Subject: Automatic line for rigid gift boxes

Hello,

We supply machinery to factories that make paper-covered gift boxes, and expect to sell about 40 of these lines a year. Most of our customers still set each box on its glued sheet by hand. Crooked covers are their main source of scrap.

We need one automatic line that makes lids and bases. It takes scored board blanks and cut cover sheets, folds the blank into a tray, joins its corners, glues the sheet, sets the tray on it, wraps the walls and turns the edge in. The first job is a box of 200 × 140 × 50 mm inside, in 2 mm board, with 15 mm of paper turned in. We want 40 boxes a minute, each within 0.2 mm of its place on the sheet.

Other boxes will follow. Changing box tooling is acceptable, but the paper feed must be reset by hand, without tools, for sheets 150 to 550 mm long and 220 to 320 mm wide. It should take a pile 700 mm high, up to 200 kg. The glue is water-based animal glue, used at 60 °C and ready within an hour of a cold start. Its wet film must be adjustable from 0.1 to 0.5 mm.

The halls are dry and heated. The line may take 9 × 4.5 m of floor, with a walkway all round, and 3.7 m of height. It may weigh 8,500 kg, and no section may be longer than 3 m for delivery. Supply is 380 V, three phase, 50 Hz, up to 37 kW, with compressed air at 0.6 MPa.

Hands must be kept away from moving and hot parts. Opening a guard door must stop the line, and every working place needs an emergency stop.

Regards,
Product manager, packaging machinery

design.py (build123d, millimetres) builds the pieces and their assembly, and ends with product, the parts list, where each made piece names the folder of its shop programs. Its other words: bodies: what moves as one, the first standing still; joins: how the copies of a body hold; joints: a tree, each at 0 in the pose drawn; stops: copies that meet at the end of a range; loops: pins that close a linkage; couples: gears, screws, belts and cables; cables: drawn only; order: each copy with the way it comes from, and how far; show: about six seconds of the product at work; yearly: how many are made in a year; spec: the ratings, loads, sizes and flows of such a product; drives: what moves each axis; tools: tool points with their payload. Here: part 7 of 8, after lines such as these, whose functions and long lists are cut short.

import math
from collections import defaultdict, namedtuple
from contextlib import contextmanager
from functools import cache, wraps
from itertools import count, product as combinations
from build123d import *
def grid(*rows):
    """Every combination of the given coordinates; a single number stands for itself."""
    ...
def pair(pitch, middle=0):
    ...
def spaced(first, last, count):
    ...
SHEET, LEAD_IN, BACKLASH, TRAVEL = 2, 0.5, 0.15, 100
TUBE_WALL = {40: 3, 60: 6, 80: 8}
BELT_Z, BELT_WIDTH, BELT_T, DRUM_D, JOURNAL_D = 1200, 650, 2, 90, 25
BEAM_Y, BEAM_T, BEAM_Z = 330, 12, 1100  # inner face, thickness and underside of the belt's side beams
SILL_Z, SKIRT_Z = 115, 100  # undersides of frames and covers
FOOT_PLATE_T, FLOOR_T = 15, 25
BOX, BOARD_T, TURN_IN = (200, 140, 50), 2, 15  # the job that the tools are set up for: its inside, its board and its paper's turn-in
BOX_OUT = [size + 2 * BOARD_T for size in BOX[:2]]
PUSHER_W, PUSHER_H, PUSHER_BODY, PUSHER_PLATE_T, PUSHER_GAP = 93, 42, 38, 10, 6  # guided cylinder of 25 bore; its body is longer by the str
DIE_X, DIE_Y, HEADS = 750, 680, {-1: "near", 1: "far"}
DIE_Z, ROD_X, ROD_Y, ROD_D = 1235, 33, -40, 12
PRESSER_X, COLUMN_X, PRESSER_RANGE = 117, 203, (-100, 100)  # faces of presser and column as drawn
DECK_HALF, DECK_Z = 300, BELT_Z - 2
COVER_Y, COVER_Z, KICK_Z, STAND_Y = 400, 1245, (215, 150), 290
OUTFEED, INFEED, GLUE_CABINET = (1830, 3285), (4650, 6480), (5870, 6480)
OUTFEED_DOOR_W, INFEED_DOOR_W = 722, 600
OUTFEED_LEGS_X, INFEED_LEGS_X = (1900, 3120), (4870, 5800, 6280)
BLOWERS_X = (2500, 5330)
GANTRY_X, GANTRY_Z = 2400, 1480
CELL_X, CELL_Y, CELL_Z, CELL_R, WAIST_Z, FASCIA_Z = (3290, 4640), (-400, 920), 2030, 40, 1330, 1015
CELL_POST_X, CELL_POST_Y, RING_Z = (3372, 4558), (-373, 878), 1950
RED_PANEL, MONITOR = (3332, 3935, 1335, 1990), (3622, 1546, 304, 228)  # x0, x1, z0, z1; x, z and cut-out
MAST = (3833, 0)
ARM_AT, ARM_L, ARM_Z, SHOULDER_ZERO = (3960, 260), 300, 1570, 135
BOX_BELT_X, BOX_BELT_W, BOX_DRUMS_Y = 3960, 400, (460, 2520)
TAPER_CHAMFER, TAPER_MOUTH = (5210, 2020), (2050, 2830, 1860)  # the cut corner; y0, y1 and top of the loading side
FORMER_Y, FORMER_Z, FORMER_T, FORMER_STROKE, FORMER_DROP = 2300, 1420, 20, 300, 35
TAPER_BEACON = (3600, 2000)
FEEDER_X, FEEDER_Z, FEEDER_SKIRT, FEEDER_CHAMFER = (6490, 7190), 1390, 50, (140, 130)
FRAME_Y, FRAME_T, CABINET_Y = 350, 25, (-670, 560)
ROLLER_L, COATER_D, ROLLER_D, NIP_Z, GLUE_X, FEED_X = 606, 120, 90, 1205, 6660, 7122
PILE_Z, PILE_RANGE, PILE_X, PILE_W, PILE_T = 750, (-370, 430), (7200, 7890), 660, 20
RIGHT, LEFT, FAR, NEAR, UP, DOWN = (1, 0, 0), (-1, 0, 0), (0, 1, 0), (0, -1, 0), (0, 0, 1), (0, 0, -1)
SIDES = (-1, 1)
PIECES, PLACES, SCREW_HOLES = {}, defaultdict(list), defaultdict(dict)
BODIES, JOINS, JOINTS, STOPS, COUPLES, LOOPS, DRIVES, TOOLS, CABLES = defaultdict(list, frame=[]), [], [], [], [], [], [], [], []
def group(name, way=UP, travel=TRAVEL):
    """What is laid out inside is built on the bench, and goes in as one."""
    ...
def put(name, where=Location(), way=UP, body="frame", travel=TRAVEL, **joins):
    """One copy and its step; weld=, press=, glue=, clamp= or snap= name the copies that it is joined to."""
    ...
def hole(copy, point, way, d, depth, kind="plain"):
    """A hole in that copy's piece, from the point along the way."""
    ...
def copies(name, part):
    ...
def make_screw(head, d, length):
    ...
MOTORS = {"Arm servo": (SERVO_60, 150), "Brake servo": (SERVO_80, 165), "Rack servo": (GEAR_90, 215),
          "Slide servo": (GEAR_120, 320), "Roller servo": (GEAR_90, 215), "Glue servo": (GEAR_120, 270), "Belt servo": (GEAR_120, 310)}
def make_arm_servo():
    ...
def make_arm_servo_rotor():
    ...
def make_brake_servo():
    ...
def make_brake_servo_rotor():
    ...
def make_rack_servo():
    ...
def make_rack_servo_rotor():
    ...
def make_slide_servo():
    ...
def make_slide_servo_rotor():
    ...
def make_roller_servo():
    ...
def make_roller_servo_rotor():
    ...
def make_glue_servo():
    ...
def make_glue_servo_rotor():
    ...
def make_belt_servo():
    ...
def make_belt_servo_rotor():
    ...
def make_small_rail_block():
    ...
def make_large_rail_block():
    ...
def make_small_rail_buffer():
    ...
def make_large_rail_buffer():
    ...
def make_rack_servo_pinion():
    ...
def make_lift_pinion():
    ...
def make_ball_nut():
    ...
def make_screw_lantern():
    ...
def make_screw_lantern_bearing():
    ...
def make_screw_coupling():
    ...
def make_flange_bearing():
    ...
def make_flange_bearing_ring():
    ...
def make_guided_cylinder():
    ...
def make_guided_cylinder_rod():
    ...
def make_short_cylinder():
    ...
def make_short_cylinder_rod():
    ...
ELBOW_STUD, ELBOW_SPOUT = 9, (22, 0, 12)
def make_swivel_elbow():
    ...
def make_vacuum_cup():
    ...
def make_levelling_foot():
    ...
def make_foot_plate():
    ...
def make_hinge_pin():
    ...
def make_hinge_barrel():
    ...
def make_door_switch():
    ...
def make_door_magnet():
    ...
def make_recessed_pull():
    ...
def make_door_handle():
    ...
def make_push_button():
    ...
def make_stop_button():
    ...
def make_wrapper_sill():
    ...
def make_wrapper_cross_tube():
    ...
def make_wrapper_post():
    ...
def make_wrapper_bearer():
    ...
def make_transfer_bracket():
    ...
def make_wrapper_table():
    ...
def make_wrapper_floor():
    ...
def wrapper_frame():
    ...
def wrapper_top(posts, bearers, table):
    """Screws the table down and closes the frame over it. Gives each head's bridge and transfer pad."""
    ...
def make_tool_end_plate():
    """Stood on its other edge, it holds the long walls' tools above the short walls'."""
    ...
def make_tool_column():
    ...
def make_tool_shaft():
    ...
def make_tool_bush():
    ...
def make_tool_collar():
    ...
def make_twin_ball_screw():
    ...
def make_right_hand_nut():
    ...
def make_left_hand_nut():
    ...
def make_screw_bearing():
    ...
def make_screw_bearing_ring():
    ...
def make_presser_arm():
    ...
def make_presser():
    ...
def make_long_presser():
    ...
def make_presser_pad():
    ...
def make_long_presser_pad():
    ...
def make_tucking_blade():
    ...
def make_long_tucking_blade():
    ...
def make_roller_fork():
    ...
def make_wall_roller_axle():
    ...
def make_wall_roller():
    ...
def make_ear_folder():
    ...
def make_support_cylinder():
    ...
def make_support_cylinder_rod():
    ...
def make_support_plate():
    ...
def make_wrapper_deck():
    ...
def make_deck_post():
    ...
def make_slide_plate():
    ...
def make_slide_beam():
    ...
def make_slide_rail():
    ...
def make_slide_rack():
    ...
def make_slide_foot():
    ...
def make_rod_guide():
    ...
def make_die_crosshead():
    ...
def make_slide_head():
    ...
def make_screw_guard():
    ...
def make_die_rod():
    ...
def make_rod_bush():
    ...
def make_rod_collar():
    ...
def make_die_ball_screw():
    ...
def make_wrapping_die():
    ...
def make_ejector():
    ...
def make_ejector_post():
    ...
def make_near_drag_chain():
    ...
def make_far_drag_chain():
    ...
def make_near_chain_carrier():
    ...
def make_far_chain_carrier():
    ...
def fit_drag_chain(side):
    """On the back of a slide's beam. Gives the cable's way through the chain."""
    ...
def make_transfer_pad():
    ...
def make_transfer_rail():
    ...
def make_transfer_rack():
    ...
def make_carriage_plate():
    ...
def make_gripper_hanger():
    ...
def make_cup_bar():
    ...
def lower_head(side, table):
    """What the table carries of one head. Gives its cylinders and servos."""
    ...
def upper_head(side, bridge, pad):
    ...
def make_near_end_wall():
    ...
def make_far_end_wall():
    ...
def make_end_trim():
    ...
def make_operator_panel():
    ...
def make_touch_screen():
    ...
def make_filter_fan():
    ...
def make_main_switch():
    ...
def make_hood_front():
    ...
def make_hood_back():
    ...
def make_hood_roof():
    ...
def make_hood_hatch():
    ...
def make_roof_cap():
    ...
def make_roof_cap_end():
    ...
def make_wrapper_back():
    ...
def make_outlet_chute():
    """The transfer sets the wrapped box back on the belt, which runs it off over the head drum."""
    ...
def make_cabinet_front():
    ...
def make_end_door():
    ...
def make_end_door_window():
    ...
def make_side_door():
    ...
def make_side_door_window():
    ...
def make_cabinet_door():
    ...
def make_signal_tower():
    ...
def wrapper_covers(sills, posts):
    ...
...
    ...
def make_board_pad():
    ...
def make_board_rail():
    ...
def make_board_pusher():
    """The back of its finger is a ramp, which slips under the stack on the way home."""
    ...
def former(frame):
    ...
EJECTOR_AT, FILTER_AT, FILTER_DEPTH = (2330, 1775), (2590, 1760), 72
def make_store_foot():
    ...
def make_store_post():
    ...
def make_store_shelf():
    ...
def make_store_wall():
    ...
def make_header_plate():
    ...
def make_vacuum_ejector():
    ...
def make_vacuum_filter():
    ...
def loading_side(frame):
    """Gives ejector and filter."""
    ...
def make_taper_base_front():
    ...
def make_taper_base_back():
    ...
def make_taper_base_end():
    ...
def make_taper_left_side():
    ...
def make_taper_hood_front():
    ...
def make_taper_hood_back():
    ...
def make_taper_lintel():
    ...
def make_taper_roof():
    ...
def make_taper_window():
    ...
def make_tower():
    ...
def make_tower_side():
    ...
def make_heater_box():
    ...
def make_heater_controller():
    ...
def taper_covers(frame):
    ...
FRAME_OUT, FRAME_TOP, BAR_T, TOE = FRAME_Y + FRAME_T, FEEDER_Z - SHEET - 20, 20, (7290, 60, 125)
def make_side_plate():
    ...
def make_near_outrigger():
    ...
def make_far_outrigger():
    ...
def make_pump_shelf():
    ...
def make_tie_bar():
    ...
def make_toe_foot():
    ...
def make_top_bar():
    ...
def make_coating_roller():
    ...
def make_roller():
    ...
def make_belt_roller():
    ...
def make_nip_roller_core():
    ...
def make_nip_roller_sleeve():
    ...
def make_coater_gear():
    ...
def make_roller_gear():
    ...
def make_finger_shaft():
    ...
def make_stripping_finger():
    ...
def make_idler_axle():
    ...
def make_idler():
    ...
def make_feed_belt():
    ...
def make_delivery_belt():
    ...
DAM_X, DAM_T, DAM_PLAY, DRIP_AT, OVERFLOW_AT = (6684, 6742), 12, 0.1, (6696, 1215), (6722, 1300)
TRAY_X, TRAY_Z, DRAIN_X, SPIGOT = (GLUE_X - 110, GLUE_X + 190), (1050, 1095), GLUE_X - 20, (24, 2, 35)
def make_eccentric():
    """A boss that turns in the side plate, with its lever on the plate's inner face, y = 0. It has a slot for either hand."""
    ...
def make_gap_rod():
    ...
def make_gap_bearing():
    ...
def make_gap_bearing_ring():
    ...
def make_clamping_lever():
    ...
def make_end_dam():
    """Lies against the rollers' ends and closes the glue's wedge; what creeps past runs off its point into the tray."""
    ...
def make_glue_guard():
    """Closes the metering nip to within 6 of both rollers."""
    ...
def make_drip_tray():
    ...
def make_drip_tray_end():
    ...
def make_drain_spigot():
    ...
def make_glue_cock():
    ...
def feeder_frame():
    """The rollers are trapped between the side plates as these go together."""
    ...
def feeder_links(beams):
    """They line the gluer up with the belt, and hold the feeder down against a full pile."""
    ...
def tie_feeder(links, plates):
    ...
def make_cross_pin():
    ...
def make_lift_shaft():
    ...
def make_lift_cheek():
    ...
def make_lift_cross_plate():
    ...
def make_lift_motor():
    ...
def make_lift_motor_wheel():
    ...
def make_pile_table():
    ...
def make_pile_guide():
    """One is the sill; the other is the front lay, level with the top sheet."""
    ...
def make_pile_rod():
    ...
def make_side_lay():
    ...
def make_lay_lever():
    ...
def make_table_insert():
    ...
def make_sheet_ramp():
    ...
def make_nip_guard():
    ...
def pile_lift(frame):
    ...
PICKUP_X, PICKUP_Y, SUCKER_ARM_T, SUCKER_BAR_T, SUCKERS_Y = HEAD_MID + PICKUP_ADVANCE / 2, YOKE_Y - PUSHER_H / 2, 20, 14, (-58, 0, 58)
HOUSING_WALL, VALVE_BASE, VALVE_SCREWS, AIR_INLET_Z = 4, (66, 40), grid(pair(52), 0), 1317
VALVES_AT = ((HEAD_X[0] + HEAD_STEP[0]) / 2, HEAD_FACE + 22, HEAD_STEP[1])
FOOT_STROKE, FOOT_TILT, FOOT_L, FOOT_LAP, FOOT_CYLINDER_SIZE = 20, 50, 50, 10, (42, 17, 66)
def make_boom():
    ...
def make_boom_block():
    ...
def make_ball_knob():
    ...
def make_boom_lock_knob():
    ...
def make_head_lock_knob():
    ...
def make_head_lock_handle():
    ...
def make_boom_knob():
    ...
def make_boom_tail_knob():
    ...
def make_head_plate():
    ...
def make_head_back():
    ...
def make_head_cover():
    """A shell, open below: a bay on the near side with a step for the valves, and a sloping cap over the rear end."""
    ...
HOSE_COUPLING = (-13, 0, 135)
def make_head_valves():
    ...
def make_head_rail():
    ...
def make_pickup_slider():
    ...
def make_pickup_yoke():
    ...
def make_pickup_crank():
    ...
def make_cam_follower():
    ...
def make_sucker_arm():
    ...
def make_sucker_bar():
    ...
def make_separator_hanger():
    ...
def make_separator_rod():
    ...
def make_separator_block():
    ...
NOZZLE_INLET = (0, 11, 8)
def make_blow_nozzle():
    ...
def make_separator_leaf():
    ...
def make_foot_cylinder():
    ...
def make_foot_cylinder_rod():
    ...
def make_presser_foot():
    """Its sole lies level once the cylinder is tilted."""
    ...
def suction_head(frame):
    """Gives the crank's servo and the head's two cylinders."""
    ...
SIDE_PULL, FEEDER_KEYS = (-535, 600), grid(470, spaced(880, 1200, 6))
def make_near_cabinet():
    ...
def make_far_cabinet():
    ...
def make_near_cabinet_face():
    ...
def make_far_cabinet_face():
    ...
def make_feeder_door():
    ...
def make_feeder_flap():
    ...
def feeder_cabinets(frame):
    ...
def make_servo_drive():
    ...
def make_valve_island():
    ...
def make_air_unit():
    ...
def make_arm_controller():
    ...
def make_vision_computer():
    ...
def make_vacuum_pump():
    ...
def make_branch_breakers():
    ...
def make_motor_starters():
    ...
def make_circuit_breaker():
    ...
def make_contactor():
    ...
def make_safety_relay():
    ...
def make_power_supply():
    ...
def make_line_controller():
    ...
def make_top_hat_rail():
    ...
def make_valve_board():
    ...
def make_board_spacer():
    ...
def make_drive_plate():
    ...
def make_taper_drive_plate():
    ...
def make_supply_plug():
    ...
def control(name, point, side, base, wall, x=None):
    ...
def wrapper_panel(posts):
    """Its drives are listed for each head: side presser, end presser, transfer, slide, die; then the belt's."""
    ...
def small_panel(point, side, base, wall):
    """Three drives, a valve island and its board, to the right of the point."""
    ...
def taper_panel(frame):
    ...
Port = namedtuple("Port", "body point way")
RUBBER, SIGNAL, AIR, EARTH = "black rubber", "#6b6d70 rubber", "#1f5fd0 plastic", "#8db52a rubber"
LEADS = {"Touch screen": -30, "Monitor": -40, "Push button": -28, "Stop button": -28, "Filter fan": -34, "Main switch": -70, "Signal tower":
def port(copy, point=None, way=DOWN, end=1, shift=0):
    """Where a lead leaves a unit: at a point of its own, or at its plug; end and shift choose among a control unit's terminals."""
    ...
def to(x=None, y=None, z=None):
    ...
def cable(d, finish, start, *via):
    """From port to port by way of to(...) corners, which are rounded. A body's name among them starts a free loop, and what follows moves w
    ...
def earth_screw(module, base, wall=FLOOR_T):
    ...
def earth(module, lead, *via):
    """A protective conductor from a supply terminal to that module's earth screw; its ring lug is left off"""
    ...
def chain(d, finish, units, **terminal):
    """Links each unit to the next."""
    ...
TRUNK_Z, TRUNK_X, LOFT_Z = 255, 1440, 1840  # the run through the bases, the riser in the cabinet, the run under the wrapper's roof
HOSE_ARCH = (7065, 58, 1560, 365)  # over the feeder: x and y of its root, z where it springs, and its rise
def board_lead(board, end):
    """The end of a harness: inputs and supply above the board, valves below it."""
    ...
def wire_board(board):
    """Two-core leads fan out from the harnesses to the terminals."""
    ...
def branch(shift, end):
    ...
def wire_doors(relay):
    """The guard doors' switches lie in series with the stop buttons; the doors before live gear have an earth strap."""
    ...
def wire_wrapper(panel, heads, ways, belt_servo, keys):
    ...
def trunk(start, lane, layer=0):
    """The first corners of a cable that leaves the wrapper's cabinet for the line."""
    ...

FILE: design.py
def wire_conveyor(panel, blowers, pump, heater, eyes):
    starters, plc = panel.row[6:], panel.row[5]
    for unit, starter, lane in zip(blowers, starters, (112, 124)):
        lead = port(unit, (65, 0, 300), UP)
        cable(10, RUBBER, *trunk(port(starter, end=-1, shift=15), lane), to(x=lead.point.X - 170), to(z=600), to(y=lead.point.Y), to(x=lead.point.X), lead)
    for lead, starter, lane in zip((port(pump, (0, 0, 170), UP), port(heater, (0, 0, 60), UP)), starters[2:], (136, 148)):
        cable(10, RUBBER, *trunk(port(starter, end=-1, shift=15), lane), to(x=5690), to(z=760), to(x=lead.point.X), to(y=lead.point.Y), lead)
    for elbow, unit, mouth, turn_x in zip(PLACES["Hose elbow"], (blowers[0], blowers[0], blowers[1]), (-55, 55, -55), (TRUNK_X - 60, 2010, 4790)):
        lead = port(unit, (110, mouth, 45), RIGHT)
        cable(38, "#8a8d90 rubber", port(elbow, (0, 28, -50)), to(z=740), to(turn_x, 70), to(z=TRUNK_Z), to(x=lead.point.X - 250), lead)
    earth("outfeed", port(blowers[0], (95, 0, 300), UP))
    earth("infeed", port(heater, (0, 20, 60), UP))
    cock, spigot = PLACES["Glue cock"][0], PLACES["Drain spigot"][0]
    for elbow in PLACES["Swivel elbow"][1:]:
        lead = port(elbow, ELBOW_SPOUT, RIGHT)
        cable(12, "#cbb88f rubber", lead, to(x=DRIP_AT[0], z=DRIP_AT[1] - 10), Port("frame", Vector(DRIP_AT[0], lead.point.Y, TRAY_Z[0] + 20), Vector(UP)))
    cable(20, RUBBER, port(pump, (0, -65, 24), NEAR), to(z=820), to(x=FEEDER_X[0] - 28), to(y=16 - BEAM_Y), to(z=1370), to(6520, 0, 1420), port(cock, (-50, 0, 32), LEFT))
    cable(24, "#cbb88f rubber", port(spigot, (0, 0, -SPIGOT[2])), to(z=680), to(y=-PUMP_Y), to(x=TANK_X + 100), port(PLACES["Tank lid"][0], (100, -PUMP_Y, 0), UP))
    leads = [port(eye, (0, 30, 6), FAR) for eye in eyes[:2]] + [port(eyes[2], (0, 15, 40), FAR)]
    for k, lead in enumerate(leads):
        cable(4, SIGNAL, *trunk(port(plc, end=-1, shift=-50 - 6 * k), 160), to(x=1760), to(z=1000), to(y=COVER_Y + 3), to(z=COVER_Z - 6 - 5 * k), to(x=GANTRY_X + 24), to(z=GANTRY_UNDER - 4 - 5 * k), to(y=lead.point.Y), to(x=lead.point.X), lead)


def wire_cell(panel, taper_valves, controller, computer, servos, eyes, nest, fittings_):
    *keys, screen, lamp = fittings_
    cable(6, AIR, *trunk(port(panel.valves[-1], end=-1, shift=70), 196), to(x=4290), to(y=PICK_Y), to(z=port(nest[0]).point.Z), port(nest[0]))
    lead = port(nest[1], (0, 30, 6), FAR)
    cable(4, SIGNAL, port(computer, shift=100), to(z=900), to(x=4300), to(y=lead.point.Y - 16), to(z=lead.point.Z), lead)
    cable(18, RUBBER, *trunk(branch(-120, -1), 172), to(x=3440), to(z=500), to(x=port(controller, end=-1).point.X), port(controller, end=-1))
    cable(8, SIGNAL, *trunk(port(panel.row[5], end=-1, shift=-20), 190), to(x=port(computer, end=-1).point.X), port(computer, end=-1))
    cable(6, SIGNAL, port(computer, end=-1, shift=-80), to(y=300), to(x=port(controller, end=-1, shift=120).point.X), port(controller, end=-1, shift=120))
    rise, over = (3500, 800), CELL_Z + 70
    drop = [to(x=rise[0]), to(y=rise[1]), to(z=RING_Z - 90), to(x=3660), to(y=ARM_AT[1]), to(z=over)]
    cable(10, RUBBER, port(controller, shift=-140), *drop, to(x=ARM_AT[0] - 30), to(z=1850), to(x=ARM_AT[0], y=ARM_AT[1] - 64), port(servos[0], (0, 0, -MOTORS["Brake servo"][1])))
    lid = PLACES["Arm lid"][0]
    gland = port(lid, (0, 0, ARM_COVER_Z + 20), UP)
    inside = lambda x, y, z: tuple((lid.place * Pos(x, y, z)).position)
    for k, lead in enumerate([port(servo, (0, 0, -MOTORS[servo.piece][1])) for servo in servos[1:3]] + [port(servos[3], (-30, 0, -105), LEFT)]):
        cable(8, RUBBER, port(controller, shift=-125 + 12 * k), *drop[:3], to(y=ARM_AT[1]), to(x=3560), "elbow", tuple(gland.point + Vector(0, 0, 50)), inside(0, 0, 170), lead)
    quill = PLACES["Quill"][0]
    cable(6, AIR, port(taper_valves, end=-1, shift=-60), to(z=TRUNK_Z + 25), to(x=4350), to(y=rise[1] - 15), *drop, to(y=60), to(x=ARM_AT[0]), to(z=RING_Z), "quill", port(quill, (0, 0, QUILL_Z[1]), UP))
    hand = PLACES["Gripper plate"][0]
    for x, y in grid(pair(124), pair(64)):  # from the quill's bore through the plate's windows to the cups
        window = [tuple((hand.place * Pos(x * 42 / 62, y / 4, z)).position) for z in (-GRIPPER_T - 12, 12)]
        cable(3, AIR, port(hand, (0, 0, -GRIPPER_T)), *window, port(hand, (x, y, 0), UP))
    earth("cell", port(controller, end=-1, shift=-60))
    for k, (camera, light) in enumerate(eyes):
        for lead in (port(camera, (0, 22, 40), FAR), port(light, (0, 50, -10), FAR)):
            cable(6, SIGNAL, port(computer, shift=40 * k + 15 * (lead.point.Z > RING_Z - 40)), to(y=rise[1]), to(x=lead.point.X), to(z=lead.point.Z), lead)
    cable(8, SIGNAL, port(computer, shift=-60), to(y=rise[1] - 30), to(x=rise[0] - 40), to(z=MONITOR[1]), to(y=-280), to(x=MONITOR[0]), port(screen))
    cable(5, SIGNAL, port(computer, shift=-75), to(y=rise[1] - 45), to(x=3460), to(z=RING_Z - 70), to(x=3690), to(y=MAST[1]), to(z=over), to(x=MAST[0]), port(lamp))
    cable(3, SIGNAL, *trunk(port(panel.row[3], end=-1, shift=5), 210), to(x=4470), to(y=CELL_Y[0] + 40), to(z=1040), port(keys[-1]))
    for core in pair(10):
        chain(2, SIGNAL, keys, point=(0, core, LEADS["Push button"]))
    lead = port(PLACES["Keyboard"][0], (-55, 5, -200))
    x, z = lead.point.X + 34, lead.point.Z
    hole(PLACES["Cell fascia"][0], (x, FRONT_FACE, z), FAR, 16, SHEET)
    cable(4, SIGNAL, port(computer, shift=-90), to(z=560), to(y=CELL_Y[0] + 40), to(x=x + 40), to(z=z), to(x + 3, FRONT_FACE + 4), lead.body, to(lead.point.X + 18, lead.point.Y), lead)


def wire_taper(line, panel, belt_servo, pusher_servo, former_servo, heads, suction, fittings_):
    *keys, lamp, controller = fittings_
    ejector, filter_ = suction
    cable(10, RUBBER, port(ejector, (150, 10, 36), RIGHT), port(filter_, (-45, 0, 36), LEFT))
    cable(14, RUBBER, port(filter_, (0, -140, 38), NEAR), (5268, 2540, 1540), (5268, 2200, 1345), to(x=5000), to(y=FORMER_Y + BLANK_SUCTION[1]), to(x=4700), port(PLACES["Swivel elbow"][0], ELBOW_SPOUT, RIGHT))
    for d, finish, x, shift in ((16, RUBBER, -110, 60), (5, SIGNAL, -80, 76)):
        cable(d, finish, port(panel.valves, shift=shift), to(x=3720), to(z=880 - d), to(x=5240), to(y=EJECTOR_AT[0] + x), port(ejector, (x, -68, 31), NEAR))
    for d, finish, start, lane, end in ((18, RUBBER, branch(-60, -1), 60, port(panel.drives[0], end=-1)), (8, SIGNAL, port(line.row[5], end=-1, shift=-35), 76, board_lead(panel.boards, 1)),
                                        (8, AIR, port(line.valves[0], end=-1, shift=45), 88, port(panel.valves, end=-1))):
        cable(d, finish, start, to(x=TRUNK_X), to(y=lane + 120), to(z=TRUNK_Z + 25), to(x=4250 + lane / 2), to(y=end.point.Y), to(x=3760), to(z=end.point.Z + end.way.Z * 4 * d), end)
    chain(6, RUBBER, panel.drives, end=-1, shift=20)
    cable(6, SIGNAL, board_lead(panel.boards, -1), port(panel.valves, shift=-70))
    lead = port(belt_servo)
    cable(10, RUBBER, port(panel.drives[0]), to(z=930), to(y=1850), to(z=1280), to(y=lead.point.Y), to(x=lead.point.X), lead)
    cable(12, RUBBER, port(panel.drives[1]), to(z=950), to(x=3660), to(y=1850), to(z=1660), to(x=port(former_servo).point.X), port(former_servo))
    cable(10, RUBBER, port(panel.drives[2]), to(z=930), to(x=4500), to(y=1850), to(z=1330), to(x=4620), pusher_servo.body, to(4800, 1940, 1330), to(y=port(pusher_servo).point.Y), port(pusher_servo))
    earth("taper", port(panel.drives[0], end=-1, shift=-20))
    for k, (cylinder, heater, tape_feeder) in enumerate(heads):
        on_head, z = lambda *point: tuple((tape_feeder.place * Pos(*point)).position), FORMER_UNDER - PUSHER_H / 2
        gather = on_head(140, -98, -PUSHER_H / 2)
        lane = [to(z=z), to(y=FORMER_Y - 380), *[to(x=BOX_BELT_X - 380), to(y=FORMER_Y + 380)] * (gather[1] > FORMER_Y), to(x=gather[0]), gather]
        riser = [to(z=620), to(x=3700), to(z=970), to(y=1830), to(x=3690)]
        cable(6, AIR, port(panel.valves, shift=12 * k), *riser, *lane, on_head(155, -60, -PUSHER_H / 2), port(cylinder))
        cable(4, SIGNAL, port(panel.valves, shift=-12 - 8 * k), *riser, *lane, on_head(60, -70, sum(TAPE_FEEDER_Z) / 2), port(tape_feeder, (60, -REEL[2] / 2 - 3, sum(TAPE_FEEDER_Z) / 2), NEAR))
        cable(5, RUBBER, port(controller, (10 * k, 0, 0)), to(y=1760), *lane, heater.body, on_head(50, -70, -46), on_head(36, -30, -46), port(heater, (0, 0, -TAPE_PAD[1] / 2)))
        hole(PLACES["Taper hood front"][0], tuple(port(controller, (15, 0, 0)).point), FAR, 44, SHEET)
    cable(8, RUBBER, port(panel.drives[2], shift=20), to(z=910), to(x=4540), to(y=1850), to(z=1800), to(x=port(controller, (0, 0, 0)).point.X), port(controller, (15, 12, 0)))
    cable(6, SIGNAL, port(panel.drives[2], shift=-20), to(z=890), to(x=5240), to(y=TAPER_MOUTH[1] - 40), port(keys[0]))
    chain(5, SIGNAL, keys)
    lead = port(panel.drives[0], end=-1, shift=-10)
    cable(5, SIGNAL, *trunk(port(line.row[5], end=-1, shift=45), 166, 1), to(x=4320), to(y=lead.point.Y), to(x=lead.point.X), lead)  # the drives' bus
    lead = port(keys[-1])
    cable(5, SIGNAL, *trunk(port(line.row[3], end=-1, shift=-18), 154, 1), to(x=4335), to(y=lead.point.Y), to(x=5222), to(z=lead.point.Z), lead)  # the stop button
    cable(5, SIGNAL, port(panel.drives[0], shift=-20), to(z=910), to(x=TAPER_BEACON[0] - 40), to(y=1850), to(z=1900), to(x=TAPER_BEACON[0]), to(y=TAPER_BEACON[1]), port(lamp))


def wire_feeder(line, panel, frame, starters, pump, lift_motor, crank_servo, cylinder, foot, keys):
    for d, finish, start, lane, end in ((16, RUBBER, branch(0, -1), 0, port(panel.drives[0], end=-1)), (8, SIGNAL, port(line.row[5], end=-1, shift=-5), 16, board_lead(panel.boards, 1)),
                                        (8, AIR, port(line.valves[0], end=-1, shift=-45), 28, port(panel.valves, end=-1))):
        cable(d, finish, *trunk(start, 190 + lane), to(x=5660), to(z=880), to(x=6400), to(z=400), to(x=6700 + lane), to(z=270), to(y=-580), to(z=end.point.Z + end.way.Z * 4 * d), to(x=end.point.X), end)
    chain(6, RUBBER, panel.drives, end=-1, shift=20)
    cable(6, SIGNAL, board_lead(panel.boards, -1), port(panel.valves, shift=-70))
    for drive_, servo in zip(panel.drives, frame.servos):
        lead = port(servo)
        cable(10, RUBBER, port(drive_), to(z=1020), to(y=lead.point.Y), to(x=lead.point.X - 45), lead)
    cable(10, RUBBER, port(panel.drives[0], end=-1, shift=-20), port(starters))
    earth("feeder", port(starters, end=-1, shift=-30))
    for eye in frame.limits:
        lead = port(eye, (0, 30, 6), FAR)
        x, z = lead.point.X + 18, max(lead.point.Z, 230) - 20 * (lead.point.Z > PILE_Z)
        hole(frame.plates[1], (x, FRAME_Y, z), FAR, 20, FRAME_T)
        cable(4, SIGNAL, port(starters, end=-1), to(z=270), to(x=6720), to(y=FRAME_OUT + 20), to(x=x), to(z=z), to(y=lead.point.Y), lead)
    cable(8, RUBBER, port(starters, end=-1, shift=30), to(y=-520), to(x=6780), to(z=300), port(pump, (-100, 0, 90), LEFT))
    cable(10, RUBBER, port(starters, end=-1, shift=15), to(x=6760), to(z=270), to(y=-160), to(z=420), to(x=6900), lift_motor.body, to(7120, -140, 470), to(x=7300), to(7368, -71, 480), port(lift_motor, (155, -71, -70)))
    valves, bar = PLACES["Head valves"][0], PLACES["Sucker bar"][0]
    coupling, (x, y, spring, rise) = port(valves, HOSE_COUPLING, UP), HOSE_ARCH
    root, span = Vector(x, y, spring), Vector(coupling.point.X - x, coupling.point.Y - y)
    bow = [tuple(root + span * (1 - math.cos(a)) / 2 + Vector(0, 0, rise * math.sin(a))) for a in spaced(0, math.pi, 9)]
    arch = [to(x=6940), to(z=1305), to(y=y), to(x=x), *bow[:4], valves.body, *bow[5:]]
    cable(30, RUBBER, port(pump, (0, 0, 190), UP), to(y=-600), to(z=1100), *arch[:-1], coupling)
    lead = port(crank_servo)
    cable(8, RUBBER, port(panel.drives[2]), to(z=1060), to(y=-600), *arch, to(z=1520), to(7400, -70, 1440), to(7392, -60, 1320), to(7420, 0, 1280), to(y=lead.point.Y), lead)
    cable(6, "#cfd6cf plastic", port(panel.valves), to(y=-600), *arch, to(z=1520), to(7420, -70, 1420), to(7345, -70, 1400), to(7335, VALVES_AT[1], AIR_INLET_Z), to(x=VALVES_AT[0] - 14), port(valves, (-14, 0, 0)))
    cable(5, RUBBER, port(panel.valves, shift=20), to(y=-600), *arch, to(z=1530), to(x=VALVES_AT[0] + 16, z=1490), port(valves, (16, 0, 52), UP))
    outlet = lambda u: (port(valves, (u, 7, 0)), to(z=1290), to(x=7540, z=1280))
    cable(4, AIR, *outlet(-12), to(y=-8), cylinder.body, port(cylinder, (0, PUSHER_H / 2, 55), FAR))
    cable(4, AIR, *outlet(-6), port(foot, (12, -FOOT_CYLINDER_SIZE[1] / 2, 12), NEAR))
    near, far = (port(nozzle, NOZZLE_INLET, FAR) for nozzle in PLACES["Blow nozzle"])
    cable(4, AIR, *outlet(0), near)
    cable(4, AIR, *outlet(6), to(x=7645), to(z=1230), to(y=far.point.Y), to(x=far.point.X), far)
    first, *others = (port(bar, (0, cup, 0), UP) for cup in SUCKERS_Y)
    cable(6, AIR, *outlet(12), to(x=7655), to(z=1248), to(x=7735, z=1240), to(z=1175), to(x=7660, z=1165), bar.body, to(7560, -84, 1190), to(7515, -84, 1235), first)
    for a, b in zip([first] + others, others):
        cable(5, AIR, a, to(z=a.point.Z + SUCKER_ARM_T + 8), to(y=b.point.Y), b)
    lead = port(PLACES["Photo sensor"][-1], (0, 30, 6), FAR)
    cable(4, SIGNAL, port(panel.drives[2], shift=20), to(z=1080), to(y=-600), *arch, to(z=1520), to(7408, -60, 1440), to(7415, lead.point.Y, 1345), to(x=lead.point.X), lead)
    cable(6, SIGNAL, port(panel.drives[0], end=-1, shift=-15), to(z=440), to(x=6740), to(z=270), to(y=FEEDER_KEYS[0][0]), to(z=800), to(x=7100), port(keys[0]))
    chain(5, SIGNAL, keys)
    way_in = [to(x=5660), to(z=880), to(x=6400), to(z=400), to(x=6685), to(z=270)]
    lead = port(panel.drives[0], end=-1, shift=10)
    cable(5, SIGNAL, *trunk(port(line.row[5], end=-1, shift=60), 142, 1), *way_in, to(y=-600), to(z=600), to(x=lead.point.X), to(y=lead.point.Y), lead)  # the drives' bus
    lead = port(keys[-1])
    cable(5, SIGNAL, *trunk(port(line.row[3], end=-1, shift=-3), 132, 1), *way_in, to(y=lead.point.Y + 20), to(z=lead.point.Z), to(x=7080), lead)  # the stop button
    lead = port(starters, shift=35)
    cable(5, SIGNAL, board_lead(panel.boards, 1), to(y=-570), to(x=6815), to(z=550), to(x=lead.point.X), to(y=lead.point.Y), lead)  # the starters' coils
    fans = PLACES["Filter fan"][-2:]
    lead = port(fans[1])
    cable(5, SIGNAL, board_lead(panel.boards, 1), to(y=-570), to(x=6565), to(z=lead.point.Z + 40), to(y=lead.point.Y), to(z=lead.point.Z), lead)
    chain(5, SIGNAL, fans)


# ---------------------------------------------------------------- The line, module by module

with group("wrapper"):
    wrapper_sills, wrapper_posts, table_bearers = wrapper_frame()
    with group("table", UP, 1450):
        wrapper_table = put("Wrapper table")
        lower_heads = {s: lower_head(s, wrapper_table) for s in SIDES}
        wrapper_beams, driving_drum, belt_servo = head_drum(wrapper_table)
    slide_bridges, transfer_pads = wrapper_top(wrapper_posts, table_bearers, wrapper_table)
    wrapper_heads = {s: lower_heads[s] + upper_head(s, slide_bridges[s], transfer_pads[s]) for s in SIDES}
    main_panel = wrapper_panel(wrapper_posts)
    earth_screw("wrapper", PLACES["Wrapper cross tube"][2], TUBE_WALL[80])
with group("outfeed", RIGHT, 300):
    outfeed_sills, outfeed_beams, outfeed_shelves = stand("Outfeed", OUTFEED, OUTFEED_LEGS_X, "Outfeed beam", BLOWERS_X[:1])
    blowers = [blower(BLOWERS_X[0], outfeed_shelves[0])]
    earth_screw("outfeed", outfeed_shelves[0])
with group("robot cell", RIGHT, 300):
    cell = cell_frame()
    arm_servos, cell_eyes = scara(cell.bridges), cameras(cell.camera_beam)
    arm_controller, vision_computer = (control(name, (x, 480, SILL_Z + 80 + FLOOR_T), UP, cell.floor, FLOOR_T) for name, x in (("Arm controller", 3740), ("Vision computer", 4110)))
    earth_screw("cell", cell.floor)
    cell_sides(cell)
    cell_back(cell)
with group("infeed", RIGHT, 300):
    infeed_sills, infeed_beams, infeed_shelves = stand("Infeed", INFEED, INFEED_LEGS_X, "Infeed beam", (BLOWERS_X[1], TANK_X))
    blowers.append(blower(BLOWERS_X[1], infeed_shelves[0]))
    glue_pump, bath_heater = glue_supply(infeed_shelves[1])
    earth_screw("infeed", infeed_shelves[1])
    idle_drum = tail_drum(infeed_beams)
    links = feeder_links(infeed_beams)
join_modules([wrapper_beams, outfeed_beams, cell.beams, infeed_beams], driving_drum, idle_drum)
with group("corner taper", FAR, 700):
    taper = taper_frame()
    taper_drives = taper_panel(taper)
    box_beams, box_servo = box_conveyor(taper.table)
    taper_servos_and_heads = former(taper)
    blank_suction = loading_side(taper)
    earth_screw("taper", taper.floor)
    taper_fittings = taper_covers(taper)
box_nest = box_conveyor_nose(box_beams, cell.belt_ties[0])
wrapper_keys = wrapper_covers(wrapper_sills, wrapper_posts)
chain_ways = {s: fit_drag_chain(s) for s in SIDES}
stop_box(wrapper_beams[0])
cell_fittings = cell_covers(cell)
outfeed_eyes = sensor_gantry(outfeed_beams, stand_panels("Outfeed panel", OUTFEED_DOOR_W, OUTFEED[0] + 5, outfeed_sills, outfeed_beams))
stand_panels("Infeed panel", INFEED_DOOR_W, INFEED[0] + 10, infeed_sills, infeed_beams)
glue_covers(infeed_sills, infeed_beams)
with group("feeder", RIGHT, 300):
    feeder = feeder_frame()
    lift_motor, head_drives = pile_lift(feeder), suction_head(feeder)
    feeder_drives = small_panel((6620, -FRAME_OUT, 740), NEAR, feeder.plates[-1], None)
    feeder_starters = control("Motor starters", (6600, -FRAME_OUT, 440), NEAR, feeder.plates[-1], None)
    vacuum_pump = control("Vacuum pump", (6980, -520, SILL_Z + 80 + FLOOR_T), UP, feeder.shelf, FLOOR_T)
    earth_screw("feeder", feeder.shelf)
    feeder_keys = feeder_cabinets(feeder)
tie_feeder(links, feeder.plates)

# Supply rails
#   380 V 3 phase 50 Hz, 37 kW: plug, main switch 100 A, breaker 80 A, a branch breaker for each trunk and load; 5 x 16 mm2, with an earth screw in each frame
#   380 V drives, 55 A: behind two contactors in series, which the safety relay drops; 6 mm2 trunks to cell, taper and feeder
#   24 V, 40 A: power supply; for controller, safety relay, brakes, valves, sensors, screens, lamps and fans
#   Air 0.6 MPa, 320 NL/min: air unit with dump valve, to four valve islands
# Loads, their drivers and their cables
#   17 servos of wrapper, belt, taper and feeder, with encoders and brakes: a servo drive each, by one hybrid cable of 1.5 or 2.5 mm2; the line controller's bus reaches each row of drives
#   4 arm servos with encoders and brakes: arm controller, by hybrid cables; the outer three loop to the arm's lid
#   2 blowers, glue pump, bath heater: a contactor each, 2.5 mm2; pile lift with its brake and two limit sensors, vacuum pump: the feeder's motor starters, 1.5 mm2; the line controller switches all their coils
#   4 cartridge heaters: heater controller, by a silicone lead each with live, neutral, earth and thermocouple; 4 tape feeders: 24 V and a start signal from the taper's valve island
#   23 air cylinders with reed switches, cups, nozzles and ejectors: valve islands and the feeder head's valves, switched by a valve board each; the arm's cups draw on the taper's island
#   2 cameras, 2 ring lights, monitor, keyboard, stem lamp, the nest's sensor: vision computer, ioniser, buttons, signal tower, touch screen: line controller
#   6 stop buttons and 8 door switches in series, two channels: safety relay, which also takes the drives' torque off, sets the brakes and dumps the air
#   6 fans: power supply
for valve_driver in PLACES["Valve board"]:
    wire_board(valve_driver)
wire_wrapper(main_panel, wrapper_heads, chain_ways, belt_servo, wrapper_keys)
wire_conveyor(main_panel, blowers, glue_pump, bath_heater, outfeed_eyes)
wire_cell(main_panel, taper_drives.valves, arm_controller, vision_computer, arm_servos, cell_eyes, box_nest, cell_fittings)
wire_taper(main_panel, taper_drives, box_servo, *taper_servos_and_heads, blank_suction, taper_fittings)
wire_feeder(main_panel, feeder_drives, feeder, feeder_starters, vacuum_pump, lift_motor, *head_drives, feeder_keys)
wire_doors(main_panel.row[3])


if __name__ == "__main__":
    assembly = Compound(children=[
        *copies("Arm servo", make_arm_servo()),  # Arm servo
        *copies("Arm servo rotor", make_arm_servo_rotor()),  # Arm servo rotor
        *copies("Brake servo", make_brake_servo()),  # Brake servo
        *copies("Brake servo rotor", make_brake_servo_rotor()),  # Brake servo rotor
        *copies("Rack servo", make_rack_servo()),  # Rack servo
        *copies("Rack servo rotor", make_rack_servo_rotor()),  # Rack servo rotor
        *copies("Slide servo", make_slide_servo()),  # Slide servo
        *copies("Slide servo rotor", make_slide_servo_rotor()),  # Slide servo rotor
        *copies("Roller servo", make_roller_servo()),  # Roller servo
        *copies("Roller servo rotor", make_roller_servo_rotor()),  # Roller servo rotor
        *copies("Glue servo", make_glue_servo()),  # Glue servo
        *copies("Glue servo rotor", make_glue_servo_rotor()),  # Glue servo rotor
        *copies("Belt servo", make_belt_servo()),  # Belt servo
        *copies("Belt servo rotor", make_belt_servo_rotor()),  # Belt servo rotor
        *copies("Small rail block", make_small_rail_block()),  # Small rail block
        *copies("Large rail block", make_large_rail_block()),  # Large rail block
        *copies("Small rail buffer", make_small_rail_buffer()),  # Small rail buffer
        *copies("Large rail buffer", make_large_rail_buffer()),  # Large rail buffer
        *copies("Rack servo pinion", make_rack_servo_pinion()),  # Rack servo pinion
        *copies("Lift pinion", make_lift_pinion()),  # Lift pinion
        *copies("Ball nut", make_ball_nut()),  # Ball nut
        *copies("Screw lantern", make_screw_lantern()),  # Screw lantern
        *copies("Screw lantern bearing", make_screw_lantern_bearing()),  # Screw lantern bearing
        *copies("Screw coupling", make_screw_coupling()),  # Screw coupling
        *copies("Flange bearing", make_flange_bearing()),  # Flange bearing
        *copies("Flange bearing ring", make_flange_bearing_ring()),  # Flange bearing ring
        *copies("Guided cylinder", make_guided_cylinder()),  # Guided cylinder
        *copies("Guided cylinder rod", make_guided_cylinder_rod()),  # Guided cylinder rod
        *copies("Short cylinder", make_short_cylinder()),  # Short cylinder
        *copies("Short cylinder rod", make_short_cylinder_rod()),  # Short cylinder rod
        *copies("Swivel elbow", make_swivel_elbow()),  # Swivel elbow
        *copies("Vacuum cup", make_vacuum_cup()),  # Vacuum cup
        *copies("Levelling foot", make_levelling_foot()),  # Levelling foot
        *copies("Foot plate", make_foot_plate()),  # Foot plate
        *copies("Hinge pin", make_hinge_pin()),  # Hinge pin
        *copies("Hinge barrel", make_hinge_barrel()),  # Hinge barrel
        *copies("Door switch", make_door_switch()),  # Door switch
        *copies("Door magnet", make_door_magnet()),  # Door magnet
        *copies("Recessed pull", make_recessed_pull()),  # Recessed pull
        *copies("Door handle", make_door_handle()),  # Door handle
        *copies("Push button", make_push_button()),  # Push button
        *copies("Stop button", make_stop_button()),  # Stop button
        *copies("Wrapper sill", make_wrapper_sill()),  # Wrapper sill
        *copies("Wrapper cross tube", make_wrapper_cross_tube()),  # Wrapper cross tube
        *copies("Wrapper post", make_wrapper_post()),  # Wrapper post
        *copies("Wrapper bearer", make_wrapper_bearer()),  # Wrapper bearer
        *copies("Transfer bracket", make_transfer_bracket()),  # Transfer bracket
        *copies("Wrapper table", make_wrapper_table()),  # Wrapper table
        *copies("Wrapper floor", make_wrapper_floor()),  # Wrapper floor
        *copies("Tool end plate", make_tool_end_plate()),  # Tool end plate
        *copies("Tool column", make_tool_column()),  # Tool column
        *copies("Tool shaft", make_tool_shaft()),  # Tool shaft
        *copies("Tool bush", make_tool_bush()),  # Tool bush
        *copies("Tool collar", make_tool_collar()),  # Tool collar
        *copies("Twin ball screw", make_twin_ball_screw()),  # Twin ball screw
        *copies("Right hand nut", make_right_hand_nut()),  # Right hand nut
        *copies("Left hand nut", make_left_hand_nut()),  # Left hand nut
        *copies("Screw bearing", make_screw_bearing()),  # Screw bearing
        *copies("Screw bearing ring", make_screw_bearing_ring()),  # Screw bearing ring
        *copies("Presser arm", make_presser_arm()),  # Presser arm
        *copies("Presser", make_presser()),  # Presser
        *copies("Long presser", make_long_presser()),  # Long presser
        *copies("Presser pad", make_presser_pad()),  # Presser pad
        *copies("Long presser pad", make_long_presser_pad()),  # Long presser pad
        *copies("Tucking blade", make_tucking_blade()),  # Tucking blade

        *copies("Long tucking blade", make_long_tucking_blade()),  # Long tucking blade
        *copies("Roller fork", make_roller_fork()),  # Roller fork
        *copies("Wall roller axle", make_wall_roller_axle()),  # Wall roller axle
        *copies("Wall roller", make_wall_roller()),  # Wall roller
        *copies("Ear folder", make_ear_folder()),  # Ear folder
        *copies("Support cylinder", make_support_cylinder()),  # Support cylinder
        *copies("Support cylinder rod", make_support_cylinder_rod()),  # Support cylinder rod
        *copies("Support plate", make_support_plate()),  # Support plate
        *copies("Wrapper deck", make_wrapper_deck()),  # Wrapper deck
        *copies("Deck post", make_deck_post()),  # Deck post
        *copies("Slide plate", make_slide_plate()),  # Slide plate
        *copies("Slide beam", make_slide_beam()),  # Slide beam
        *copies("Slide rail", make_slide_rail()),  # Slide rail
        *copies("Slide rack", make_slide_rack()),  # Slide rack
        *copies("Slide foot", make_slide_foot()),  # Slide foot
        *copies("Rod guide", make_rod_guide()),  # Rod guide
        *copies("Die crosshead", make_die_crosshead()),  # Die crosshead
        *copies("Slide head", make_slide_head()),  # Slide head
        *copies("Screw guard", make_screw_guard()),  # Screw guard
        *copies("Die rod", make_die_rod()),  # Die rod
        *copies("Rod bush", make_rod_bush()),  # Rod bush
        *copies("Rod collar", make_rod_collar()),  # Rod collar
        *copies("Die ball screw", make_die_ball_screw()),  # Die ball screw
        *copies("Wrapping die", make_wrapping_die()),  # Wrapping die
        *copies("Ejector", make_ejector()),  # Ejector
        *copies("Ejector post", make_ejector_post()),  # Ejector post
        *copies("Near drag chain", make_near_drag_chain()),  # Near drag chain
        *copies("Far drag chain", make_far_drag_chain()),  # Far drag chain
        *copies("Near chain carrier", make_near_chain_carrier()),  # Near chain carrier
        *copies("Far chain carrier", make_far_chain_carrier()),  # Far chain carrier
        *copies("Transfer pad", make_transfer_pad()),  # Transfer pad
        *copies("Transfer rail", make_transfer_rail()),  # Transfer rail
        *copies("Transfer rack", make_transfer_rack()),  # Transfer rack
        *copies("Carriage plate", make_carriage_plate()),  # Carriage plate
        *copies("Gripper hanger", make_gripper_hanger()),  # Gripper hanger
        *copies("Cup bar", make_cup_bar()),  # Cup bar
        *copies("Near end wall", make_near_end_wall()),  # Near end wall
        *copies("Far end wall", make_far_end_wall()),  # Far end wall
        *copies("End trim", make_end_trim()),  # End trim
        *copies("Operator panel", make_operator_panel()),  # Operator panel
        *copies("Touch screen", make_touch_screen()),  # Touch screen
        *copies("Filter fan", make_filter_fan()),  # Filter fan
        *copies("Main switch", make_main_switch()),  # Main switch
        *copies("Hood front", make_hood_front()),  # Hood front
        *copies("Hood back", make_hood_back()),  # Hood back
        *copies("Hood roof", make_hood_roof()),  # Hood roof
        *copies("Hood hatch", make_hood_hatch()),  # Hood hatch
        *copies("Roof cap", make_roof_cap()),  # Roof cap
        *copies("Roof cap end", make_roof_cap_end()),  # Roof cap end
        *copies("Wrapper back", make_wrapper_back()),  # Wrapper back
        *copies("Outlet chute", make_outlet_chute()),  # Outlet chute
        *copies("Cabinet front", make_cabinet_front()),  # Cabinet front
        *copies("End door", make_end_door()),  # End door
        *copies("End door window", make_end_door_window()),  # End door window
        *copies("Side door", make_side_door()),  # Side door
        *copies("Side door window", make_side_door_window()),  # Side door window
        *copies("Cabinet door", make_cabinet_door()),  # Cabinet door
        *copies("Signal tower", make_signal_tower()),  # Signal tower
        *copies("Belt drum", make_belt_drum()),  # Belt drum
        *copies("Suction belt", make_suction_belt()),  # Suction belt
        *copies("Wrapper belt beam", make_wrapper_belt_beam()),  # Wrapper belt beam
        *copies("Outfeed beam", make_outfeed_beam()),  # Outfeed beam
        *copies("Cell belt beam", make_cell_belt_beam()),  # Cell belt beam
        *copies("Infeed beam", make_infeed_beam()),  # Infeed beam
        *copies("Take up plate", make_take_up_plate()),  # Take up plate
        *copies("Take up lug", make_take_up_lug()),  # Take up lug
        *copies("Fish plate", make_fish_plate()),  # Fish plate
        *copies("Suction box", make_suction_box()),  # Suction box
        *copies("Suction box floor", make_suction_box_floor()),  # Suction box floor
        *copies("Outfeed sill", make_outfeed_sill()),  # Outfeed sill
        *copies("Infeed sill", make_infeed_sill()),  # Infeed sill
        *copies("Stand cross sill", make_stand_cross_sill()),  # Stand cross sill
        *copies("Stand leg", make_stand_leg()),  # Stand leg
        *copies("Stand top", make_stand_top()),  # Stand top
        *copies("Stand shelf", make_stand_shelf()),  # Stand shelf
        *copies("Outfeed panel", make_outfeed_panel()),  # Outfeed panel
        *copies("Infeed panel", make_infeed_panel()),  # Infeed panel
        *copies("Glue cover", make_glue_cover()),  # Glue cover
        *copies("Glue door", make_glue_door()),  # Glue door
        *copies("Glue panel", make_glue_panel()),  # Glue panel
        *copies("Blower", make_blower()),  # Blower
        *copies("Hose elbow", make_hose_elbow()),  # Hose elbow
        *copies("Gantry foot", make_gantry_foot()),  # Gantry foot
        *copies("Gantry post", make_gantry_post()),  # Gantry post
        *copies("Rod post", make_rod_post()),  # Rod post
        *copies("Guard rod", make_guard_rod()),  # Guard rod
        *copies("Sensor gantry", make_sensor_gantry()),  # Sensor gantry
        *copies("Sensor hanger", make_sensor_hanger()),  # Sensor hanger
        *copies("Photo sensor", make_photo_sensor()),  # Photo sensor
        *copies("Ioniser", make_ioniser()),  # Ioniser
        *copies("Stop box", make_stop_box()),  # Stop box
        *copies("Water bath", make_water_bath()),  # Water bath
        *copies("Water bath end", make_water_bath_end()),  # Water bath end
        *copies("Glue tank", make_glue_tank()),  # Glue tank
        *copies("Glue tank end", make_glue_tank_end()),  # Glue tank end
        *copies("Bath heater", make_bath_heater()),  # Bath heater
        *copies("Glue pump", make_glue_pump()),  # Glue pump
        *copies("Tank lid", make_tank_lid()),  # Tank lid
        *copies("Filler lid", make_filler_lid()),  # Filler lid
        *copies("Cell front post", make_cell_front_post()),  # Cell front post
        *copies("Cell front tie", make_cell_front_tie()),  # Cell front tie
        *copies("Frame post", make_frame_post()),  # Frame post
        *copies("Frame tie", make_frame_tie()),  # Frame tie
        *copies("Cell side tie", make_cell_side_tie()),  # Cell side tie
        *copies("Cell floor", make_cell_floor()),  # Cell floor
        *copies("Camera plate", make_camera_plate()),  # Camera plate
        *copies("Camera", make_camera()),  # Camera
        *copies("Ring light", make_ring_light()),  # Ring light
        *copies("Shoulder gear case", make_shoulder_gear_case()),  # Shoulder gear case
        *copies("Shoulder gear output", make_shoulder_gear_output()),  # Shoulder gear output
        *copies("Shoulder gear input", make_shoulder_gear_input()),  # Shoulder gear input
        *copies("Elbow gear case", make_elbow_gear_case()),  # Elbow gear case
        *copies("Elbow gear output", make_elbow_gear_output()),  # Elbow gear output
        *copies("Elbow gear input", make_elbow_gear_input()),  # Elbow gear input
        *copies("Arm plate", make_arm_plate()),  # Arm plate
        *copies("Arm column", make_arm_column()),  # Arm column
        *copies("Shoulder plate", make_shoulder_plate()),  # Shoulder plate
        *copies("Inner arm", make_inner_arm()),  # Inner arm
        *copies("Inner arm cover", make_inner_arm_cover()),  # Inner arm cover
        *copies("Outer arm", make_outer_arm()),  # Outer arm
        *copies("Arm deck", make_arm_deck()),  # Arm deck
        *copies("Deck spacer", make_deck_spacer()),  # Deck spacer
        *copies("Arm shell", make_arm_shell()),  # Arm shell
        *copies("Arm lid", make_arm_lid()),  # Arm lid
        *copies("Wrist motor pulley", make_wrist_motor_pulley()),  # Wrist motor pulley
        *copies("Wrist pulley", make_wrist_pulley()),  # Wrist pulley
        *copies("Quill motor pulley", make_quill_motor_pulley()),  # Quill motor pulley
        *copies("Quill pulley", make_quill_pulley()),  # Quill pulley
        *copies("Wrist belt", make_wrist_belt()),  # Wrist belt
        *copies("Quill belt", make_quill_belt()),  # Quill belt
        *copies("Quill", make_quill()),  # Quill
        *copies("Quill nut ring", make_quill_nut_ring()),  # Quill nut ring
        *copies("Spline nut", make_spline_nut()),  # Spline nut
        *copies("Screw nut", make_screw_nut()),  # Screw nut
        *copies("Gripper hub", make_gripper_hub()),  # Gripper hub
        *copies("Gripper plate", make_gripper_plate()),  # Gripper plate
        *copies("Cell left side", make_cell_left_side()),  # Cell left side
        *copies("Cell right side", make_cell_right_side()),  # Cell right side
        *copies("Cell front", make_cell_front()),  # Cell front
        *copies("Filter hatch", make_filter_hatch()),  # Filter hatch
        *copies("Cell fascia", make_cell_fascia()),  # Cell fascia
        *copies("Button desk", make_button_desk()),  # Button desk
        *copies("Keyboard flap", make_keyboard_flap()),  # Keyboard flap
        *copies("Keyboard", make_keyboard()),  # Keyboard
        *copies("Cell back", make_cell_back()),  # Cell back
        *copies("Cell hood", make_cell_hood()),  # Cell hood
        *copies("Cell hood side", make_cell_hood_side()),  # Cell hood side
        *copies("Hood upright edge", make_hood_upright_edge()),  # Hood upright edge
        *copies("Hood top edge", make_hood_top_edge()),  # Hood top edge
        *copies("Ball corner", make_ball_corner()),  # Ball corner
        *copies("Monitor panel", make_monitor_panel()),  # Monitor panel
        *copies("Monitor", make_monitor()),  # Monitor
        *copies("Cell door", make_cell_door()),  # Cell door
        *copies("Cell window", make_cell_window()),  # Cell window
        *copies("Bar handle", make_bar_handle()),  # Bar handle
        *copies("Roof box", make_roof_box()),  # Roof box
        *copies("Roof box side", make_roof_box_side()),  # Roof box side
        *copies("Stem lamp", make_stem_lamp()),  # Stem lamp
        *copies("Gas spring tube", make_gas_spring_tube()),  # Gas spring tube
        *copies("Gas spring rod", make_gas_spring_rod()),  # Gas spring rod
        *copies("Spring lug", make_spring_lug()),  # Spring lug
        *copies("Box drum", make_box_drum()),  # Box drum
        *copies("Box belt beam", make_box_belt_beam()),  # Box belt beam
        *copies("Box belt bed", make_box_belt_bed()),  # Box belt bed
        *copies("Box belt", make_box_belt()),  # Box belt
        *copies("Box guide", make_box_guide()),  # Box guide
        *copies("Box nest", make_box_nest()),  # Box nest
        *copies("Taper long tie", make_taper_long_tie()),  # Taper long tie
        *copies("Taper deck", make_taper_deck()),  # Taper deck
        *copies("Former plate", make_former_plate()),  # Former plate
        *copies("Blank guide", make_blank_guide()),  # Blank guide
        *copies("Former post", make_former_post()),  # Former post
        *copies("Former beam", make_former_beam()),  # Former beam
        *copies("Former rail", make_former_rail()),  # Former rail
        *copies("Former rack", make_former_rack()),  # Former rack
        *copies("Former ram", make_former_ram()),  # Former ram
        *copies("Plunger", make_plunger()),  # Plunger
        *copies("Stripper leaf", make_stripper_leaf()),  # Stripper leaf
        *copies("Tape pad", make_tape_pad()),  # Tape pad
        *copies("Cartridge heater", make_cartridge_heater()),  # Cartridge heater
        *copies("Pad spacer", make_pad_spacer()),  # Pad spacer
        *copies("Tape feeder", make_tape_feeder()),  # Tape feeder
        *copies("Reel stand", make_reel_stand()),  # Reel stand
        *copies("Reel axle", make_reel_axle()),  # Reel axle
        *copies("Tape reel", make_tape_reel()),  # Tape reel
        *copies("Magazine side", make_magazine_side()),  # Magazine side
        *copies("Magazine gate", make_magazine_gate()),  # Magazine gate
        *copies("Board pad", make_board_pad()),  # Board pad
        *copies("Board rail", make_board_rail()),  # Board rail
        *copies("Board pusher", make_board_pusher()),  # Board pusher
        *copies("Store foot", make_store_foot()),  # Store foot
        *copies("Store post", make_store_post()),  # Store post
        *copies("Store shelf", make_store_shelf()),  # Store shelf
        *copies("Store wall", make_store_wall()),  # Store wall
        *copies("Header plate", make_header_plate()),  # Header plate
        *copies("Vacuum ejector", make_vacuum_ejector()),  # Vacuum ejector
        *copies("Vacuum filter", make_vacuum_filter()),  # Vacuum filter
        *copies("Taper base front", make_taper_base_front()),  # Taper base front
        *copies("Taper base back", make_taper_base_back()),  # Taper base back
        *copies("Taper base end", make_taper_base_end()),  # Taper base end
        *copies("Taper left side", make_taper_left_side()),  # Taper left side
        *copies("Taper hood front", make_taper_hood_front()),  # Taper hood front
        *copies("Taper hood back", make_taper_hood_back()),  # Taper hood back
        *copies("Taper lintel", make_taper_lintel()),  # Taper lintel
        *copies("Taper roof", make_taper_roof()),  # Taper roof
        *copies("Taper window", make_taper_window()),  # Taper window
        *copies("Tower", make_tower()),  # Tower
        *copies("Tower side", make_tower_side()),  # Tower side
        *copies("Heater box", make_heater_box()),  # Heater box
        *copies("Heater controller", make_heater_controller()),  # Heater controller
        *copies("Side plate", make_side_plate()),  # Side plate
        *copies("Near outrigger", make_near_outrigger()),  # Near outrigger
        *copies("Far outrigger", make_far_outrigger()),  # Far outrigger
        *copies("Pump shelf", make_pump_shelf()),  # Pump shelf
        *copies("Tie bar", make_tie_bar()),  # Tie bar
        *copies("Toe foot", make_toe_foot()),  # Toe foot
        *copies("Top bar", make_top_bar()),  # Top bar
        *copies("Coating roller", make_coating_roller()),  # Coating roller
        *copies("Roller", make_roller()),  # Roller
        *copies("Belt roller", make_belt_roller()),  # Belt roller
        *copies("Nip roller core", make_nip_roller_core()),  # Nip roller core
        *copies("Nip roller sleeve", make_nip_roller_sleeve()),  # Nip roller sleeve
        *copies("Coater gear", make_coater_gear()),  # Coater gear
        *copies("Roller gear", make_roller_gear()),  # Roller gear
        *copies("Finger shaft", make_finger_shaft()),  # Finger shaft
        *copies("Stripping finger", make_stripping_finger()),  # Stripping finger
        *copies("Idler axle", make_idler_axle()),  # Idler axle
        *copies("Idler", make_idler()),  # Idler
        *copies("Feed belt", make_feed_belt()),  # Feed belt
        *copies("Delivery belt", make_delivery_belt()),  # Delivery belt
        *copies("Eccentric", make_eccentric()),  # Eccentric
        *copies("Gap rod", make_gap_rod()),  # Gap rod
        *copies("Gap bearing", make_gap_bearing()),  # Gap bearing
        *copies("Gap bearing ring", make_gap_bearing_ring()),  # Gap bearing ring
        *copies("Clamping lever", make_clamping_lever()),  # Clamping lever
        *copies("End dam", make_end_dam()),  # End dam
        *copies("Glue guard", make_glue_guard()),  # Glue guard
        *copies("Drip tray", make_drip_tray()),  # Drip tray
        *copies("Drip tray end", make_drip_tray_end()),  # Drip tray end
        *copies("Drain spigot", make_drain_spigot()),  # Drain spigot
        *copies("Glue cock", make_glue_cock()),  # Glue cock
        *copies("Cross pin", make_cross_pin()),  # Cross pin
        *copies("Lift shaft", make_lift_shaft()),  # Lift shaft
        *copies("Lift cheek", make_lift_cheek()),  # Lift cheek
        *copies("Lift cross plate", make_lift_cross_plate()),  # Lift cross plate
        *copies("Lift motor", make_lift_motor()),  # Lift motor
        *copies("Lift motor wheel", make_lift_motor_wheel()),  # Lift motor wheel
        *copies("Pile table", make_pile_table()),  # Pile table
        *copies("Pile guide", make_pile_guide()),  # Pile guide
        *copies("Pile rod", make_pile_rod()),  # Pile rod
        *copies("Side lay", make_side_lay()),  # Side lay
        *copies("Lay lever", make_lay_lever()),  # Lay lever
        *copies("Table insert", make_table_insert()),  # Table insert
        *copies("Sheet ramp", make_sheet_ramp()),  # Sheet ramp
        *copies("Nip guard", make_nip_guard()),  # Nip guard
        *copies("Boom", make_boom()),  # Boom
        *copies("Boom block", make_boom_block()),  # Boom block
        *copies("Ball knob", make_ball_knob()),  # Ball knob
        *copies("Boom lock knob", make_boom_lock_knob()),  # Boom lock knob
        *copies("Head lock knob", make_head_lock_knob()),  # Head lock knob
        *copies("Head lock handle", make_head_lock_handle()),  # Head lock handle
        *copies("Boom knob", make_boom_knob()),  # Boom knob
        *copies("Boom tail knob", make_boom_tail_knob()),  # Boom tail knob
        *copies("Head plate", make_head_plate()),  # Head plate
        *copies("Head back", make_head_back()),  # Head back
        *copies("Head cover", make_head_cover()),  # Head cover
        *copies("Head valves", make_head_valves()),  # Head valves
        *copies("Head rail", make_head_rail()),  # Head rail
        *copies("Pickup slider", make_pickup_slider()),  # Pickup slider
        *copies("Pickup yoke", make_pickup_yoke()),  # Pickup yoke
        *copies("Pickup crank", make_pickup_crank()),  # Pickup crank
        *copies("Cam follower", make_cam_follower()),  # Cam follower
        *copies("Sucker arm", make_sucker_arm()),  # Sucker arm
        *copies("Sucker bar", make_sucker_bar()),  # Sucker bar
        *copies("Separator hanger", make_separator_hanger()),  # Separator hanger
        *copies("Separator rod", make_separator_rod()),  # Separator rod
        *copies("Separator block", make_separator_block()),  # Separator block
        *copies("Blow nozzle", make_blow_nozzle()),  # Blow nozzle
        *copies("Separator leaf", make_separator_leaf()),  # Separator leaf
        *copies("Foot cylinder", make_foot_cylinder()),  # Foot cylinder
        *copies("Foot cylinder rod", make_foot_cylinder_rod()),  # Foot cylinder rod
        *copies("Presser foot", make_presser_foot()),  # Presser foot
        *copies("Near cabinet", make_near_cabinet()),  # Near cabinet
        *copies("Far cabinet", make_far_cabinet()),  # Far cabinet
        *copies("Near cabinet face", make_near_cabinet_face()),  # Near cabinet face
        *copies("Far cabinet face", make_far_cabinet_face()),  # Far cabinet face
        *copies("Feeder door", make_feeder_door()),  # Feeder door
        *copies("Feeder flap", make_feeder_flap()),  # Feeder flap
        *copies("Servo drive", make_servo_drive()),  # Servo drive
        *copies("Valve island", make_valve_island()),  # Valve island
        *copies("Air unit", make_air_unit()),  # Air unit
        *copies("Arm controller", make_arm_controller()),  # Arm controller
        *copies("Vision computer", make_vision_computer()),  # Vision computer
        *copies("Vacuum pump", make_vacuum_pump()),  # Vacuum pump
        *copies("Branch breakers", make_branch_breakers()),  # Branch breakers
        *copies("Motor starters", make_motor_starters()),  # Motor starters
        *copies("Circuit breaker", make_circuit_breaker()),  # Circuit breaker
        *copies("Contactor", make_contactor()),  # Contactor
        *copies("Safety relay", make_safety_relay()),  # Safety relay
        *copies("Power supply", make_power_supply()),  # Power supply
        *copies("Line controller", make_line_controller()),  # Line controller
        *copies("Top hat rail", make_top_hat_rail()),  # Top hat rail
        *copies("Valve board", make_valve_board()),  # Valve board
        *copies("Board spacer", make_board_spacer()),  # Board spacer
        *copies("Drive plate", make_drive_plate()),  # Drive plate
        *copies("Taper drive plate", make_taper_drive_plate()),  # Taper drive plate
        *copies("Supply plug", make_supply_plug()),  # Supply plug
        *copies("Cap screw M6x35", make_screw("cap", 6, 35)),  # Cap screw M6x35
        *copies("Cap screw M5x20", make_screw("cap", 5, 20)),  # Cap screw M5x20
        *copies("Cap screw M8x90", make_screw("cap", 8, 90)),  # Cap screw M8x90
        *copies("Sunk screw M4x10", make_screw("sunk", 4, 10)),  # Sunk screw M4x10
        *copies("Cap screw M5x50", make_screw("cap", 5, 50)),  # Cap screw M5x50
        *copies("Cap screw M6x30", make_screw("cap", 6, 30)),  # Cap screw M6x30
        *copies("Cap screw M8x30", make_screw("cap", 8, 30)),  # Cap screw M8x30
        *copies("Cap screw M5x25", make_screw("cap", 5, 25)),  # Cap screw M5x25
        *copies("Cap screw M6x20", make_screw("cap", 6, 20)),  # Cap screw M6x20
        *copies("Cap screw M4x12", make_screw("cap", 4, 12)),  # Cap screw M4x12

        *copies("Cap screw M8x40", make_screw("cap", 8, 40)),  # Cap screw M8x40
        *copies("Sunk screw M5x20", make_screw("sunk", 5, 20)),  # Sunk screw M5x20
        *copies("Sunk screw M6x30", make_screw("sunk", 6, 30)),  # Sunk screw M6x30
        *copies("Button screw M5x10", make_screw("button", 5, 10)),  # Button screw M5x10
        *copies("Cap screw M12x25", make_screw("cap", 12, 25)),  # Cap screw M12x25
        *copies("Set screw M6x8", make_screw("set", 6, 8)),  # Set screw M6x8
        *copies("Cap screw M8x20", make_screw("cap", 8, 20)),  # Cap screw M8x20
        *copies("Cap screw M4x16", make_screw("cap", 4, 16)),  # Cap screw M4x16
        *copies("Sunk screw M4x25", make_screw("sunk", 4, 25)),  # Sunk screw M4x25
        *copies("Cap screw M3x8", make_screw("cap", 3, 8)),  # Cap screw M3x8
        *copies("Set screw M4x6", make_screw("set", 4, 6)),  # Set screw M4x6
        *copies("Cap screw M6x80", make_screw("cap", 6, 80)),  # Cap screw M6x80
        *copies("Button screw M4x8", make_screw("button", 4, 8)),  # Button screw M4x8
        *copies("Button screw M5x16", make_screw("button", 5, 16)),  # Button screw M5x16
        *copies("Sunk screw M4x40", make_screw("sunk", 4, 40)),  # Sunk screw M4x40
        *copies("Cap screw M12x40", make_screw("cap", 12, 40)),  # Cap screw M12x40
        *copies("Cap screw M3x20", make_screw("cap", 3, 20)),  # Cap screw M3x20
        *copies("Sunk screw M6x50", make_screw("sunk", 6, 50)),  # Sunk screw M6x50
    ])

def both(**moves):
    """The same move of both wrapping heads."""
    return {f"{head} {name.replace('_', ' ')}": value for head in HEADS.values() for name, value in moves.items()}


def running(turns):
    """All surfaces at the same speed."""
    return {name: 360 * turns * ROLLER_D / d for name, d in (("belt", DRUM_D), ("box belt", DRUM_D), ("glue rollers", COATER_D), ("feed rollers", ROLLER_D))}


TAPE_HEADS = [f"tape head {k + 1}" for k in range(4)]
END_BLADES, SIDE_BLADES, EARS = ([j["name"] for j in JOINTS if j["name"].endswith(end) and tool in j["name"]] for tool, end in (("end presser", "blade"), ("side presser", "blade"), ("presser", "ears")))
PICK_POSE = {"shoulder": -175, "elbow": -10, "wrist": 30}
CLOSED = {name: PRESSER_X - size / 2 for name, size in zip(("end_presser", "side_presser"), BOX_OUT)}


def box_at(rim):
    """Both slides and supports, with the box between them and its rim at this height."""
    return both(slide=rim - BOX[2] - DIE_Z, support=rim - BOX[2] - BOARD_T - DECK_Z)
